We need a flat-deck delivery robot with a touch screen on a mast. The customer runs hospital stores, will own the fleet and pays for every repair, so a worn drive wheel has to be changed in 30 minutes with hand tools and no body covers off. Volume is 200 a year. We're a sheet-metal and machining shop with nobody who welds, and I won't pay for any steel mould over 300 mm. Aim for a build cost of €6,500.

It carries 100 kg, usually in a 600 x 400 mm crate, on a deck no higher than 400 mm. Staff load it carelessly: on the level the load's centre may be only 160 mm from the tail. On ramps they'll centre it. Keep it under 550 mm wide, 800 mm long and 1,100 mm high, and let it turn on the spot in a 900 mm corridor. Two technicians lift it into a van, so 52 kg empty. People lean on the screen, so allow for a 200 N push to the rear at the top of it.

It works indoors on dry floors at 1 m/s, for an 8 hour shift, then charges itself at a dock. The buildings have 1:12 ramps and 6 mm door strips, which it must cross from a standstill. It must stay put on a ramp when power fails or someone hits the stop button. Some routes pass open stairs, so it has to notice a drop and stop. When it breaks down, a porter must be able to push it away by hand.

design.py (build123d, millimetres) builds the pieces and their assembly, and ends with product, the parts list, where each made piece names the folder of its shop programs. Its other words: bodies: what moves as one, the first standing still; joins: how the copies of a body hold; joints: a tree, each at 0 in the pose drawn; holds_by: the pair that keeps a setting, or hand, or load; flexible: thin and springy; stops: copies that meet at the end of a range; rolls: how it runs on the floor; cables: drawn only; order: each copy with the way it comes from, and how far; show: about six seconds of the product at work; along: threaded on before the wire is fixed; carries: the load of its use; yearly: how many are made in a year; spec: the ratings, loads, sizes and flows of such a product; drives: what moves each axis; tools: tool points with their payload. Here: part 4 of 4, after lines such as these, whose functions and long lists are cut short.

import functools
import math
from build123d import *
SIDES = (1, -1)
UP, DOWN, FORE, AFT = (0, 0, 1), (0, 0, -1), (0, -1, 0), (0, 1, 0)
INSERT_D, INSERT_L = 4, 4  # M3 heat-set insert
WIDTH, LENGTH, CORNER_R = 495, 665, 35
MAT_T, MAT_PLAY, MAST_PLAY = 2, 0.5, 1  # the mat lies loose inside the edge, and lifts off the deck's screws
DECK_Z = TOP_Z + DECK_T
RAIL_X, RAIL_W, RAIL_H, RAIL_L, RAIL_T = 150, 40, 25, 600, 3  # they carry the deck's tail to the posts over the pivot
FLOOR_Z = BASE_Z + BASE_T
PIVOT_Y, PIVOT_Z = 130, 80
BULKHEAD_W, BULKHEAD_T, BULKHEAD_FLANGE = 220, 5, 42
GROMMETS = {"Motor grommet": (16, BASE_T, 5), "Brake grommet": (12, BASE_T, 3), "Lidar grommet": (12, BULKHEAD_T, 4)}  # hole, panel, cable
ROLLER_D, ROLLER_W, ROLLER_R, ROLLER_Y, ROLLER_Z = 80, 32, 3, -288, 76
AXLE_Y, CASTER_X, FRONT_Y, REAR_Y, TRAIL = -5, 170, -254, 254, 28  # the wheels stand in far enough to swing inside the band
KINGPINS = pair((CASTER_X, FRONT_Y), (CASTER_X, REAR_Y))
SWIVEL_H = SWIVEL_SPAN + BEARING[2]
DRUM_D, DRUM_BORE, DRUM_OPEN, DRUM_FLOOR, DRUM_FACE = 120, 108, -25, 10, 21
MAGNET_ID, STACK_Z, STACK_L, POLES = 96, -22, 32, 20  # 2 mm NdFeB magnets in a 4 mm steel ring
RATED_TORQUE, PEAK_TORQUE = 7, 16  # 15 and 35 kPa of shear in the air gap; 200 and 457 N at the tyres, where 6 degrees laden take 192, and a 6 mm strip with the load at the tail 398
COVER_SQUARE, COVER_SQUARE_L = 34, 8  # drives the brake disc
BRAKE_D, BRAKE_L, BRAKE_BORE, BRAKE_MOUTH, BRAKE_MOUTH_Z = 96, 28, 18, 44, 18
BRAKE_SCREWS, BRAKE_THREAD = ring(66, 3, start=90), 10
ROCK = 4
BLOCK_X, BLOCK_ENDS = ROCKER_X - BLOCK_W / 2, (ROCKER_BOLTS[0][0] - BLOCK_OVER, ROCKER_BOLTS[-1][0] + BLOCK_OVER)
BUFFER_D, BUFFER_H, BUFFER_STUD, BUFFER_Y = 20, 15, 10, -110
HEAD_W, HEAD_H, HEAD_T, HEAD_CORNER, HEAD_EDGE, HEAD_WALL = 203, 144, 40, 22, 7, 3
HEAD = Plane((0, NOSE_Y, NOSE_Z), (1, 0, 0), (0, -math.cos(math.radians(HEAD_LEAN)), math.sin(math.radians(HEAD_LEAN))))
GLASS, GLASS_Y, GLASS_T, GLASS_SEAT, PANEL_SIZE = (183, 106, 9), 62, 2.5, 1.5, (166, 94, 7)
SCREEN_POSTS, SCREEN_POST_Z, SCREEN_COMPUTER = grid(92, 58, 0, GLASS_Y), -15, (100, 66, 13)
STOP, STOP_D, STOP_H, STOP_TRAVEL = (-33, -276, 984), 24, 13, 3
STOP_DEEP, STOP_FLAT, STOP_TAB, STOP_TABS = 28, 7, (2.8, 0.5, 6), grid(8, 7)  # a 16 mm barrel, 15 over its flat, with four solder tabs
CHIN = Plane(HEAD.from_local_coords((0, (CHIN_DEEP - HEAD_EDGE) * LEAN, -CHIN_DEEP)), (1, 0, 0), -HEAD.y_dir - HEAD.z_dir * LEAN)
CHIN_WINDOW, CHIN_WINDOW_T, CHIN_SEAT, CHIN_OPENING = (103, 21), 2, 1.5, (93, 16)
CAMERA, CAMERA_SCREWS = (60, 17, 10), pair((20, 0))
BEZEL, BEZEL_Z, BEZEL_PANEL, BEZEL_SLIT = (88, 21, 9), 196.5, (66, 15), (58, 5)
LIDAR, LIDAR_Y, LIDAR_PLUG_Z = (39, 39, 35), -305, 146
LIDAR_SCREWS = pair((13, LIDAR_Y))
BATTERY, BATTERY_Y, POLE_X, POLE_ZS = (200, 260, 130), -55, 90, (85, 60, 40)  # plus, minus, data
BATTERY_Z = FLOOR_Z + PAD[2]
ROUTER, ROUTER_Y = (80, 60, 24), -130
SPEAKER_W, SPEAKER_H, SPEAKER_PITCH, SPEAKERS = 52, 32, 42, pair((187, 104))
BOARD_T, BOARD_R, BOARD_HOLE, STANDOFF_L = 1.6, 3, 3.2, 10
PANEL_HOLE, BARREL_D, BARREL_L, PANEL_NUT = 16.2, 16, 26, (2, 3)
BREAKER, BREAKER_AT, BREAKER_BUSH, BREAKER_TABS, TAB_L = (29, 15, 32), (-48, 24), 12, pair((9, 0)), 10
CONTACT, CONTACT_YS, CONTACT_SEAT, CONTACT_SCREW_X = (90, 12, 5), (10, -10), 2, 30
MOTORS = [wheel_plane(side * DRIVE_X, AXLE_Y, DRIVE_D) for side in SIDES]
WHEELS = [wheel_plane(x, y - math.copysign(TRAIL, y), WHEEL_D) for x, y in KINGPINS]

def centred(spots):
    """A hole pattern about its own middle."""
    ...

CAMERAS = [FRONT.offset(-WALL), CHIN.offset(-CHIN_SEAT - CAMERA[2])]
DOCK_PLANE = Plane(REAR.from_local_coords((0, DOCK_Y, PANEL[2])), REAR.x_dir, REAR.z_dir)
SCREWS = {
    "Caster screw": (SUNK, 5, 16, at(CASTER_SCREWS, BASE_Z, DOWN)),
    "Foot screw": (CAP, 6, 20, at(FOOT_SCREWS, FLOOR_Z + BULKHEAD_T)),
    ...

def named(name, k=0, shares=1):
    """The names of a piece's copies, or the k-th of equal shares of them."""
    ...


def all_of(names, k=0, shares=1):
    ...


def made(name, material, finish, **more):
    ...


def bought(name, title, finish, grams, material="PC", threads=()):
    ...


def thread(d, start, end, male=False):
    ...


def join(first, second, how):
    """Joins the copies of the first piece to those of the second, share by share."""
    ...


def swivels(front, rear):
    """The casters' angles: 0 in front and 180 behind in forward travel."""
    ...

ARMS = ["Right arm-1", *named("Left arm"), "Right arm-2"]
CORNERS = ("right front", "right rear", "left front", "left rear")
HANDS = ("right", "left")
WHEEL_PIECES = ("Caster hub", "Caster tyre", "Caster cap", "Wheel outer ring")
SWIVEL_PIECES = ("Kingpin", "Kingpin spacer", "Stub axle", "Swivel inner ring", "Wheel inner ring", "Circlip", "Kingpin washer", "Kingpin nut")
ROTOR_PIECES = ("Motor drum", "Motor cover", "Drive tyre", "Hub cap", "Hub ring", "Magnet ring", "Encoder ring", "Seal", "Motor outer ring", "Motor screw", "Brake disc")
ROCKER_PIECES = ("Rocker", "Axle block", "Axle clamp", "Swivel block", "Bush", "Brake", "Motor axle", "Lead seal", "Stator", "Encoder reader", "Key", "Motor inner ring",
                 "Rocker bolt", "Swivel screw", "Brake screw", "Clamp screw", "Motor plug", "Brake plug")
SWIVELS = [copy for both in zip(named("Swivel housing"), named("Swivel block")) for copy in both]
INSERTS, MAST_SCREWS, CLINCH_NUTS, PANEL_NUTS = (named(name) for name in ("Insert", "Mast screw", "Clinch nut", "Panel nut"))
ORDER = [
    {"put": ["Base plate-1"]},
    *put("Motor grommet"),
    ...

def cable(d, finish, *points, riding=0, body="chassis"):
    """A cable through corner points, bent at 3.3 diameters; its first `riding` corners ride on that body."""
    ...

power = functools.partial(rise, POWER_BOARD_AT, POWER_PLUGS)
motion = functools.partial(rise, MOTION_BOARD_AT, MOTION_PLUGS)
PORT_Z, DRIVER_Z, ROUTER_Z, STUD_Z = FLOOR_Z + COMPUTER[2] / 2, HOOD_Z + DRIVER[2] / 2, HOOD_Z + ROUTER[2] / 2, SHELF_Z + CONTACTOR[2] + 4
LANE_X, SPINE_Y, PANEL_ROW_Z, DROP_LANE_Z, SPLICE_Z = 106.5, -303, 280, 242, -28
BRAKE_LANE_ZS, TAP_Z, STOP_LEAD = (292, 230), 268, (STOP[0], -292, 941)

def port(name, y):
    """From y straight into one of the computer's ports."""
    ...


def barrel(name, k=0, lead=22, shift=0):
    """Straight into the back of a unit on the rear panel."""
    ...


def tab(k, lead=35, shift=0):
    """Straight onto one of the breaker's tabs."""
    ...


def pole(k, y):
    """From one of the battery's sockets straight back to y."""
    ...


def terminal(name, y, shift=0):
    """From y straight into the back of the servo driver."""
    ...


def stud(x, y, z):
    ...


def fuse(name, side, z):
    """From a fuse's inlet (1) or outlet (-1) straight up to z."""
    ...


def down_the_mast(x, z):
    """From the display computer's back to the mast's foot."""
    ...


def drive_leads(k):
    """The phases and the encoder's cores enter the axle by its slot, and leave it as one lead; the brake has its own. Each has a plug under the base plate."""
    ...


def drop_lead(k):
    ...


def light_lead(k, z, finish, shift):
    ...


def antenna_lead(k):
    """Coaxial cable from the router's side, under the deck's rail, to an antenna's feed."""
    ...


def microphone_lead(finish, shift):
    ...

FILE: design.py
def stop_core(u, v):
    """From one of the stop switch's tabs into its lead."""
    x, y, z = STOP_LEAD
    return cable(1.2, "yellow", *((STOP[0] + u, STOP[1] + v, level) for level in (STOP[2] - STOP_DEEP - STOP_TAB[2], z - v / 4)), (x + u / 5, y, z - v / 4))


def dock_lead(y, shift):
    head = [DOCK_PLANE.from_local_coords((-CONTACT_SCREW_X, y, -back)) for back in (45, 3)]
    return cable(3, "red" if y > 0 else "black", *power("dock", head[0].Z, shift), *head)


CORES = (("red", -1), ("black", 1))
CHIN_PLUG = [CHIN.from_local_coords((0, 0, -CHIN_SEAT - CAMERA[2] - back)) for back in (0, 30)]
CABLES = [
    cable(5, "red", *pole(0, 108), (POLE_X, 108, PANEL_ROW_Z), (POLE_X, 215, PANEL_ROW_Z), *tab(1, shift=2.5)),
    cable(5, "red", *stud(12, 10, PANEL_ROW_Z), *tab(0)),
    cable(5, "red", *stud(10, -10, DRIVER_Z), *terminal("plus", 100)),
    cable(5, "black", *pole(1, 119), (POLE_X, 119, 255), (20, 119, 255), *terminal("minus", 88, 3)),
    cable(5, "red", *stud(7, 10, TAP_Z), *fuse("board", 1, TAP_Z)[::-1]),
    cable(5, "red", *stud(14, -8, TAP_Z), (98, 200, TAP_Z), *fuse("bus", 1, TAP_Z)[::-1]),
    cable(5, "red", *fuse("release", 1, TAP_Z), *tab(1, 16, -2.5)),
    cable(3, "red", *fuse("board", -1, 269), *power("battery", 269, -2)[::-1]),
    cable(3, "black", *power("battery", DRIVER_Z, 2), *terminal("minus", 110, -3)),
    cable(3, "orange", *stud(-10, -10, 261), (0, 156, 261), *power("contactor", 261, -1.5)[::-1]),
    cable(1.6, "red", *fuse("bus", -1, 274), *power("contactor", 274, 2.5)[::-1]),
    cable(1.6, "red", *fuse("release", -1, 236), *barrel("Release switch", lead=12, shift=-4)),
    cable(3, "orange", *power("release", 292), (94, 268, 292), (94, 268, 242), *barrel("Release switch", shift=2)),
    cable(3, "orange", *power("brake output", DRIVER_Z), *terminal("brake", 100)),
    cable(4, "green", *pole(2, 93), (50, 93, BATTERY_Z + POLE_ZS[2]), (50, 93, 300), *motion("battery", 300)[::-1]),
    cable(3, "yellow", *power("enable", DRIVER_Z), *terminal("enable", 100)),
    *drive_leads(0),
    *drive_leads(1),
    cable(4, "orange", *power("computer", 236), (-24, 108, 236), *port("power", 108)),
    cable(3, "orange", *power("router", 305), (-24, -75, 305), (-24, -75, ROUTER_Z), (-24, ROUTER_Y + ROUTER[1] / 2 + 4, ROUTER_Z)),
    cable(3, "orange", *power("motion", 232), *motion("power", 232)[::-1]),
    cable(3, "orange", *power("switch", PANEL_ROW_Z), *barrel("Power switch", lead=45)),
    cable(5, "red", *power("charger", PANEL_ROW_Z), *barrel("Charging socket", lead=65)),
    *(dock_lead(y, shift) for y, shift in zip(CONTACT_YS, (-2, 2))),
    cable(4, "green", *motion("can", DRIVER_Z), *terminal("can", 100)),
    cable(4, "grey", *motion("computer", 252), (-10, 104, 252), *port("motion", 104)),
    cable(4, "blue", (24, ROUTER_Y + ROUTER[1] / 2 + 4, ROUTER_Z), (24, -72, ROUTER_Z), (24, -72, 305), (8, 104, 305), *port("router", 104)),
    *map(antenna_lead, range(2)),
    *map(drop_lead, range(4)),
    *(light_lead(k, z, finish, shift) for k, z in enumerate((225, 236)) for finish, shift in CORES),
    cable(3, "grey", *motion("left sonar", 250), *barrel("Sonar", 0)),
    cable(3, "grey", *motion("right sonar", 258), (82, 285, 258), *barrel("Sonar", 1)),
    cable(3, "grey", *motion("beacon", 264), *barrel("Beacon sensor", lead=18)),
    *(cable(3, "black", (side * (SPEAKERS[0][0] - 20), SPEAKERS[0][1], PORT_Z), (side * RAIL_X, SPEAKERS[0][1], PORT_Z), (side * 135, 121, PORT_Z), *port(f"{hand} speaker", 121)) for side, hand in zip(SIDES, HANDS)),
    cable(4, "black", (0, LIDAR_Y + LIDAR[1] / 2, LIDAR_PLUG_Z), (0, -222, LIDAR_PLUG_Z), (-LANE_X, -222, LIDAR_PLUG_Z), (-LANE_X, 113, PORT_Z), *port("lidar", 113)),
    cable(4, "black", CAMERAS[0].origin, (0, -228, BEZEL_Z), (LANE_X, -228, BEZEL_Z), (LANE_X, -150, BEZEL_Z), (LANE_X, -80, PORT_Z), (LANE_X, 113, PORT_Z), *port("camera", 113)),
    cable(4, "black", *CHIN_PLUG, (0, -297, CHIN_PLUG[1].Z), (0, -297, 206), (0, -215, 206), (LANE_X, -215, 206), (LANE_X, -140, 206), (LANE_X, -70, 156), (LANE_X, 104, 156), (24, 104, 156), *port("head camera", 135)),
    cable(4, "blue", *down_the_mast(8, 211), (8, -240, 211), (8, -240, ROUTER_Z), (8, ROUTER_Y - ROUTER[1] / 2 - 4, ROUTER_Z)),
    cable(4, "orange", *down_the_mast(-8, 206), (-8, -215, 206), (-LANE_X, -215, 206), (-LANE_X, 88, 206), (-72, 108, 240), *power("head", 240)[::-1]),
    *(stop_core(*spot) for spot in STOP_TABS),
    cable(4, "yellow", STOP_LEAD, (STOP[0], -299, 928), (STOP[0], -299, 880), (-18, SPINE_Y, 840), (-18, SPINE_Y, 206), (-18, -226, 206), (-LANE_X, -226, 214), (-LANE_X, 88, 214), (-86, 108, 250), *power("stop", 250)[::-1]),
    *(microphone_lead(finish, shift) for finish, shift in CORES),
    cable(1, "orange", *(HEAD.from_local_coords(p) for p in ((0, 22, -GLASS_SEAT - PANEL_SIZE[2]), (0, 22, -22), (0, GLASS_Y - SCREEN_COMPUTER[1] / 2 + 9, -22)))),
]

STEEL, SHEET, ALLOY, BENT_ALLOY, FREE_STEEL = "mild steel S235", "steel DC01", "aluminium 6061-T6", "aluminium 5052-H32", "free-cutting steel 11SMnPb30"
WHITE, WHITE_PAINT, BLACK, BLACK_PAINT, GRAPHITE, SILVER = "#f4f5f7 plastic", "#f4f5f7 paint", "#111214 plastic", "#111214 paint", "#3a3d44 paint", "aluminium"
MOTOR = f"frameless outrunner hub motor kit {DRUM_BORE} x {STACK_L}, 36 V 150 W, {RATED_TORQUE} N m, {PEAK_TORQUE} N m peak, {POLES} poles"
BRAKE_UNIT = f"thin spring-applied holding brake 10 N m, 36 V 18 W, {BRAKE_D} x {BRAKE_L}, for a {COVER_SQUARE} mm square hub"
STOP_UNIT = "emergency stop button 16 mm with flat, 24 mm head, twist release, 2 NC"
BARREL_THREAD = [thread(BARREL_D, (0, 0, 0), (0, 0, -14), True)]

product = {
    "name": "Flat-deck delivery robot with screen mast",
    "yearly": 200,
    "pieces": {
        **made("Base plate", "structural steel S355", BLACK_PAINT),
        **made("Bulkhead", STEEL, BLACK_PAINT),
        **made("Front beam", STEEL, GRAPHITE),
        **made("Roller cheek", ALLOY, BLACK_PAINT),
        **made("Roller pin", FREE_STEEL, "zinc steel"),
        **made("Roller", "acetal (POM)", "#232428 plastic"),
        **made("Drop bracket", SHEET, "zinc steel"),
        **made("Deck post", ALLOY, SILVER),
        **made("Pillar", ALLOY, SILVER),
        **made("Deck rail", STEEL, "zinc steel"),
        **made("Deck plate", BENT_ALLOY, SILVER),
        **made("Deck edge", "rubber EPDM", "#26282b rubber"),
        **made("Deck mat", "rubber EPDM", "#b4b8bf rubber"),
        **made("Upper shell", "ABS", WHITE),
        **made("Lower shell", "ABS", WHITE),
        **made("Slot roof", "ABS", WHITE),
        **made("Shell strip", STEEL, "zinc steel"),
        **made("Shell rest", "ABS", WHITE),
        **made("Diffuser", "acrylic", "#ffffff plastic"),
        **made("Mast spine", "aluminium 6063-T6", SILVER),
        **made("Nut plate", STEEL, "zinc steel"),
        **made("Mast front", BENT_ALLOY, WHITE_PAINT),
        **made("Mast back", BENT_ALLOY, WHITE_PAINT),
        **made("Mast boss", ALLOY, SILVER),
        **made("Head bracket", STEEL, "zinc steel"),
        **made("Head bezel", "ABS", WHITE),
        **made("Head housing", "ABS", WHITE),
        **made("Head back", "PA6-GF30", WHITE_PAINT),  # it alone carries the head on its bracket
        **made("Stop collar", "PA12", WHITE_PAINT),
        **made("Camera holder", "PA12", "white plastic"),
        **made("Camera window", "acrylic", BLACK),  # passes infrared
        **made("Window rim", "acrylic", BLACK),
        **made("Camera bezel", "PA12", BLACK_PAINT),
        **made("Camera plate", SHEET, "zinc steel"),
        **made("Scanner housing", "PA12", WHITE_PAINT, inside=BLACK_PAINT),
        **made("Scanner frame", "PA12", BLACK_PAINT),
        **made("Scanner brow", "PA12", BLACK_PAINT),
        **made("Scanner pane", "acrylic", BLACK),  # passes infrared
        **made("Right arm", ALLOY, GRAPHITE),
        **made("Left arm", ALLOY, GRAPHITE),
        **made("Kingpin", "alloy steel 42CrMo4", "blackened steel"),
        **made("Kingpin spacer", FREE_STEEL, "blackened steel"),
        **made("Kingpin washer", STEEL, "zinc steel"),
        **made("Swivel housing", ALLOY, SILVER),
        **made("Stub axle", "steel C45", "blackened steel"),
        **made("Caster hub", "PA6-GF30", "#2a2c31 plastic"),
        **made("Caster tyre", "rubber NR", "#18191b rubber"),
        **made("Caster cap", ALLOY, SILVER),
        **made("Motor axle", "alloy steel 42CrMo4", "blackened steel"),
        **made("Motor drum", ALLOY, "#2a2c31 paint"),
        **made("Motor cover", ALLOY, BLACK_PAINT),
        **made("Drive tyre", "rubber NR", "#18191b rubber"),
        **made("Hub cap", ALLOY, SILVER),
        **made("Hub ring", BENT_ALLOY, SILVER),
        **made("Rocker", STEEL, BLACK_PAINT),
        **made("Axle block", ALLOY, BLACK_PAINT),
        **made("Axle clamp", STEEL, "zinc steel"),
        **made("Swivel block", ALLOY, SILVER),
        **made("Pivot shaft", "steel C45", "blackened steel"),
        **made("Pivot spacer", FREE_STEEL, "blackened steel"),
        **made("Pivot block", ALLOY, BLACK_PAINT),
        **made("Stirrup", SHEET, "zinc steel"),
        **made("Battery cover", SHEET, "zinc steel"),
        **made("Battery pad", "rubber EPDM", "black rubber"),
        **made("Battery cushion", "foam", "black rubber"),
        **made("Shelf", SHEET, "zinc steel"),
        **made("Rear panel", SHEET, WHITE_PAINT),
        **made("Panel frame", STEEL, "zinc steel"),
        **made("Dock holder", "acetal (POM)", BLACK),
        **made("Dock contact", "copper", "nickel"),
        **made("Power board", "FR4", "green plastic"),
        **made("Motion board", "FR4", "green plastic"),
        **made("Light board", "FR4", "white plastic"),
        **bought("Stator", MOTOR, "copper", 1240, "steel"),
        **bought("Magnet ring", MOTOR, "steel", 450, "steel"),
        **bought("Encoder ring", "magnetic encoder ring 50 x 38, 1024 lines", "blackened steel", 14, "steel"),
        **bought("Encoder reader", "magnetic encoder reader 5 V with Hall outputs", "green plastic", 2),
        **bought("Brake", BRAKE_UNIT, "blackened steel", 1090, "steel", [thread(4, (x, y, 0), (x, y, BRAKE_THREAD)) for x, y in BRAKE_SCREWS]),
        **bought("Brake disc", BRAKE_UNIT, "#3a3d44 plastic", 22, "phenolic laminate"),
        **bought("Key", "parallel key DIN6885 A 4 x 4 x 14, steel C45", "steel", 1.7, "steel"),
        **bought("Seal", "rotary shaft seal 15 x 26 x 7, type A, nbr", "black rubber", 5.5, "rubber"),
        **bought("Lead seal", "cable sealing plug, silicone, for a 5 mm cable in a 7.5 mm bore", "grey rubber", 0.4, "silicone"),
        **{f"{kind} {part} ring": {"bought": f"BEARING {size}"} for kind, size in (("Motor", 6002), ("Swivel", 6002), ("Wheel", 6001)) for part in ("inner", "outer")},
        "Circlip": {"bought": "shaft circlip DIN 471 12 x 1, groove 11.5 x 1.1", "material": "spring steel", "finish": "blackened spring steel", "grams": 0.5, "flexible": True},
        "Kingpin nut": {"bought": "ISO7040 M10"},
        "Foot nut": {"bought": "ISO7040 M6"},
        "Collar nut": {"bought": "ISO10511 M3"},
        **bought("Bush", "flanged composite bush 20 x 23 x 16.5, flange 30", "tin-plated steel", 15.8, "mild steel strip with sintered bronze and PTFE lining"),
        **bought("Buffer", "rubber buffer 20 x 15 with M6 stud", "black rubber", 12, "rubber", [thread(6, (0, 0, 0), (0, 0, BUFFER_STUD), True)]),
        **{name: {"bought": f"membrane rubber grommet, {hole} mm hole, {t} mm panel, grips a {way} mm cable", "material": "rubber", "finish": "black rubber", "grams": 1.5}
           for name, (hole, t, way) in GROMMETS.items()},
        "Edge guard": {"bought": f"rubber edge protection strip for a {BULKHEAD_T} mm panel", "material": "rubber", "finish": "black rubber", "grams": 4},
        **bought("Battery", "LiFePO4 battery pack 38.4 V 25 Ah with protection board, thermistor, coulomb counter and CAN port", "#2456a6 plastic", 8500),
        **bought("Servo driver", "two-channel hub servo driver 24-48 V, 15 A rated, 30 A peak, CAN, enable input, high-side brake output 2 A", BLACK_PAINT, 450, "aluminium"),
        **bought("Router", "Wi-Fi router 5 V 4 W with two RP-SMA sockets for external antennas", "grey paint", 180, "aluminium"),
        **bought("Antenna", "self-adhesive flat dipole antenna 2.4 / 5 GHz, 80 x 20, with RG174 lead and RP-SMA plug", BLACK, 8),
        **bought("Computer", "fanless navigation computer 12 V 15 W with inertial sensor and audio amplifier", "grey paint", 900, "aluminium"),
        **bought("Contactor", "DC contactor 48 V 50 A, coil 12 V 3 W", BLACK, 160),
        **bought("Fuse box", "fuse holder with three separate ways and 58 V mini blade fuses of 7.5 A, 1 A and 2 A", BLACK, 60),
        **bought("Motor plug", "sealed, keyed in-line plug and socket, 3 contacts of 15 A and 8 for signals", BLACK, 16),
        **bought("Brake plug", "sealed, keyed in-line plug and socket, 2 contacts of 2 A", BLACK, 4),
        **bought("Speaker", "voice loudspeaker with 52 mm square frame, 4 ohm 5 W", "zinc steel", 106, "steel"),
        **bought("Lidar", "single-plane lidar 25 m, 905 nm, 5 V 1.5 W", BLACK, 46, threads=[thread(3, (x, y, 0), (x, y, 7)) for x, y in centred(LIDAR_SCREWS)]),
        **bought("Camera", "USB depth camera 79 x 63 degrees, 5 V 2 W", BLACK, 22, threads=[thread(3, (x, y, 0), (x, y, 5)) for x, y in CAMERA_SCREWS]),
        **bought("Drop sensor", "time-of-flight distance sensor 2 m, 2 degree beam, 100 Hz, 5 V 0.3 W", BLACK, 12),
        **bought("Display", "7 inch touch display 1024 x 600 with bonded cover glass, 3 W", "#0b0d12 plastic", 240, threads=[thread(3, (x, y, SCREEN_POST_Z), (x, y, SCREEN_POST_Z + 6)) for x, y in SCREEN_POSTS]),
        **bought("Display computer", "single-board display computer 5 V 5 W", "green plastic", 85),
        **bought("Microphone", "electret microphone capsule 5 mm", BLACK, 0.5),
        **bought("Stop switch", STOP_UNIT, BLACK, 12, threads=BARREL_THREAD),
        **bought("Stop button", STOP_UNIT, "#d0121b plastic", 5),
        **bought("Sonar", "ultrasonic distance sensor M16, 5 V 0.1 W", BLACK, 14, threads=BARREL_THREAD),
        **bought("Power switch", "panel push button 16 mm, latching, flush, 3 A 48 V", "stainless steel", 16, "stainless steel", BARREL_THREAD),
        **bought("Release switch", "panel push button 16 mm, latching, flush, 1 NO + 1 NC, 3 A 48 V", "stainless steel", 16, "stainless steel", BARREL_THREAD),
        **bought("Beacon sensor", "infrared docking receiver M16, 5 V 0.1 W", BLACK, 10, threads=BARREL_THREAD),
        **bought("Charging socket", "GX16 reverse panel socket, 3 shrouded female contacts (plus, minus, pilot), 125 V, 7 A", "nickel", 14, "zinc", BARREL_THREAD),
        **bought("Breaker", "push-push on/off thermal circuit breaker 25 A 50 V DC, M12 x 1 bush", BLACK, 20, threads=[thread(BREAKER_BUSH, (0, 0, 0), (0, 0, 9), True)]),
        **bought("Breaker nut", "slotted panel ring nut M12 x 1", "nickel", 2, "brass", [thread(BREAKER_BUSH, (0, 0, 0), (0, 0, PANEL_NUT[1]))]),
        **bought("Panel nut", "slotted panel ring nut M16 x 1", "nickel", 2.5, "brass", [thread(BARREL_D, (0, 0, 0), (0, 0, PANEL_NUT[1]))]),
        "Clinch nut": {"bought": "CLINCH M4"},
        "Standoff": {"bought": f"STANDOFF M3x{STANDOFF_L}"},
        "Insert": {"bought": f"INSERT M3x{INSERT_L}"},
        **{name: {"bought": f"{standard} M{d}x{length}"} for name, (standard, d, length, _) in SCREWS.items()},
    },
    "bodies": {
        "chassis": ["Base plate-1"],
        **{f"{hand} rocker": all_of(ROCKER_PIECES, k, 2) + named("Swivel outer ring", 2 * k + 1, 4) for k, hand in enumerate(HANDS)},
        **{f"{hand} rotor": all_of(ROTOR_PIECES, k, 2) for k, hand in enumerate(HANDS)},
        **{f"{corner} arm": [ARMS[k], *all_of(SWIVEL_PIECES, k, 4)] for k, corner in enumerate(CORNERS)},
        **{f"{corner} hub": all_of(WHEEL_PIECES, k, 4) for k, corner in enumerate(CORNERS)},
        "roller": ["Roller-1"],
        "button": ["Stop button-1"],
    },
    "joins": [
        # Inserts are melted in, and clinch nuts and standoffs swage their sheet. Bushes and seals are drawn at their nominal sizes,
        # and the bearings' inner rings, which stand still to their load, are a push fit against a shoulder. All stand as pressed
        *(row for first, second in (
            ("Kingpin", ARMS), ("Stub axle", ARMS), ("Wheel outer ring", "Caster hub"), ("Wheel inner ring", "Stub axle"), ("Swivel outer ring", SWIVELS),
            ("Swivel inner ring", "Kingpin"), ("Motor inner ring", "Motor axle"), (named("Motor outer ring")[::2], "Motor cover"), (named("Motor outer ring")[1::2], "Motor drum"),
            ("Stator", "Motor axle"), ("Seal", "Motor cover"), ("Lead seal", "Motor axle"), ("Bush", "Axle block"), ("Standoff", "Shelf"), (CLINCH_NUTS[:6], "Battery cover"), (CLINCH_NUTS[6:], "Shelf"),
            (INSERTS[:4], "Head bezel"), (INSERTS[4:6], "Camera holder"), (INSERTS[6:8], "Camera bezel"), (INSERTS[8:], "Scanner housing"),
        ) for row in join(first, second, "press")),
        # The caster caps are set in silicone, so that they can be prised off the circlips.
        *(row for first, second in (
            ("Caster tyre", "Caster hub"), ("Caster cap", "Caster hub"), ("Drive tyre", "Motor drum"), ("Magnet ring", "Motor drum"), ("Encoder ring", "Motor drum"), ("Encoder reader", "Stator"), ("Hub cap", "Motor drum"),
            ("Hub ring", "Motor drum"), ("Diffuser", "Lower shell"), ("Shell strip", "Upper shell"), ("Shell rest", "Upper shell"), ("Antenna", "Upper shell"), ("Panel frame", "Upper shell"), ("Deck edge", "Deck plate"),
            ("Mast boss", "Mast front"), ("Head bezel", "Head housing"), ("Camera window", "Head housing"), ("Camera holder", "Head housing"), ("Display", "Head bezel"), ("Microphone", "Head bezel"),
            ("Window rim", "Camera window"), ("Scanner frame", "Scanner housing"), ("Scanner brow", "Scanner housing"), ("Scanner pane", "Scanner frame"), ("Battery pad", "Base plate"), ("Battery cushion", "Battery cover"),
        ) for row in join(first, second, "glue")),
        *(row for first, second in (
            ("Motor grommet", "Base plate"), ("Brake grommet", "Base plate"), ("Lidar grommet", "Bulkhead"), ("Edge guard", "Bulkhead"), ("Circlip", "Stub axle"),
        ) for row in join(first, second, "snap")),
        *join("Deck mat", "Deck plate", "rests"),
    ],
    "joints": [
        *({"name": f"{hand} suspension", "type": "hinge", "on": "chassis", "moves": f"{hand} rocker", "at": [SIDES[k] * BLOCK_X, PIVOT_Y, PIVOT_Z], "axis": [1, 0, 0], "range": [-ROCK, ROCK]} for k, hand in enumerate(HANDS)),
        *({"name": f"{hand} drive", "type": "hinge", "on": f"{hand} rocker", "moves": f"{hand} rotor", "at": list(MOTORS[k].origin), "axis": [1, 0, 0]} for k, hand in enumerate(HANDS)),
        *({"name": f"{corner} swivel", "type": "hinge", "on": f"{HANDS[k // 2]} rocker" if "rear" in corner else "chassis", "moves": f"{corner} arm", "at": [*KINGPINS[k], FLOOR_Z + SWIVEL_H / 2], "axis": UP} for k, corner in enumerate(CORNERS)),
        *({"name": f"{corner} wheel", "type": "hinge", "on": f"{corner} arm", "moves": f"{corner} hub", "at": list(WHEELS[k].origin), "axis": [1, 0, 0]} for k, corner in enumerate(CORNERS)),
        {"name": "bump roller", "type": "hinge", "on": "chassis", "moves": "roller", "at": [0, ROLLER_Y, ROLLER_Z], "axis": [1, 0, 0]},
        {"name": "stop", "type": "slide", "on": "chassis", "moves": "button", "at": list(STOP), "axis": DOWN, "range": [0, STOP_TRAVEL], "holds_by": ["Stop switch-1", "Stop button-1"]},
    ],
    "stops": [{"joint": f"{hand} suspension", "at": end, "between": [f"Rocker-{k + 1}", f"Buffer-{k + first}"]} for end, first in ((-ROCK, 1), (ROCK, 3)) for k, hand in enumerate(HANDS)],
    "drives": [{"joint": f"{hand} drive", "by": [f"Stator-{k + 1}", f"Magnet ring-{k + 1}"], "rated": RATED_TORQUE, "peak": PEAK_TORQUE, "speed": 820, "brake": True} for k, hand in enumerate(HANDS)],
    "tools": [{"on": "Deck plate-1", "at": [0, AXLE_Y, DECK_Z + MAT_T], "payload_kg": 100}],
    "carries": [{"on": ["Deck mat-1"], "newtons": 981}],
    "rolls": {"along": FORE, "wheels": [*([f"{hand} drive", f"Drive tyre-{k + 1}"] for k, hand in enumerate(HANDS)), *([f"{corner} wheel", f"Caster tyre-{k + 1}"] for k, corner in enumerate(CORNERS))]},
    "cables": CABLES,
    "order": ORDER,
    "show": [
        {"light": True, "seconds": 0.3},
        {"move": {"roll": 120, **swivels(0, 180)}, "seconds": 0.7},
        {"move": {"roll": 600, "bump roller": 180}, "seconds": 1.6},
        {"move": {"stop": STOP_TRAVEL}, "seconds": 0.4},
        {"move": {"stop": 0}, "seconds": 0.3},
        {"move": {"roll": 480, **swivels(180, 360)}, "seconds": 0.8},
        {"move": {"roll": -120}, "seconds": 1.7},
        {"move": {"roll": 0, **swivels(360, 180)}, "seconds": 0.8},
    ],
    "spec": {"size": [WIDTH, None, 1000], "grams": 52000, "volts": 38.4, "watts": 120, "run_hours": 8,
             "loads": [{"on": "Head bezel-1", "newtons": 200, "way": AFT, "at": list(HEAD.from_local_coords((0, HEAD_H - HEAD_CORNER)))},
                       {"on": "Deck plate-1", "newtons": 981, "way": DOWN, "at": [0, LENGTH / 2 - 160, DECK_Z]}]},
}
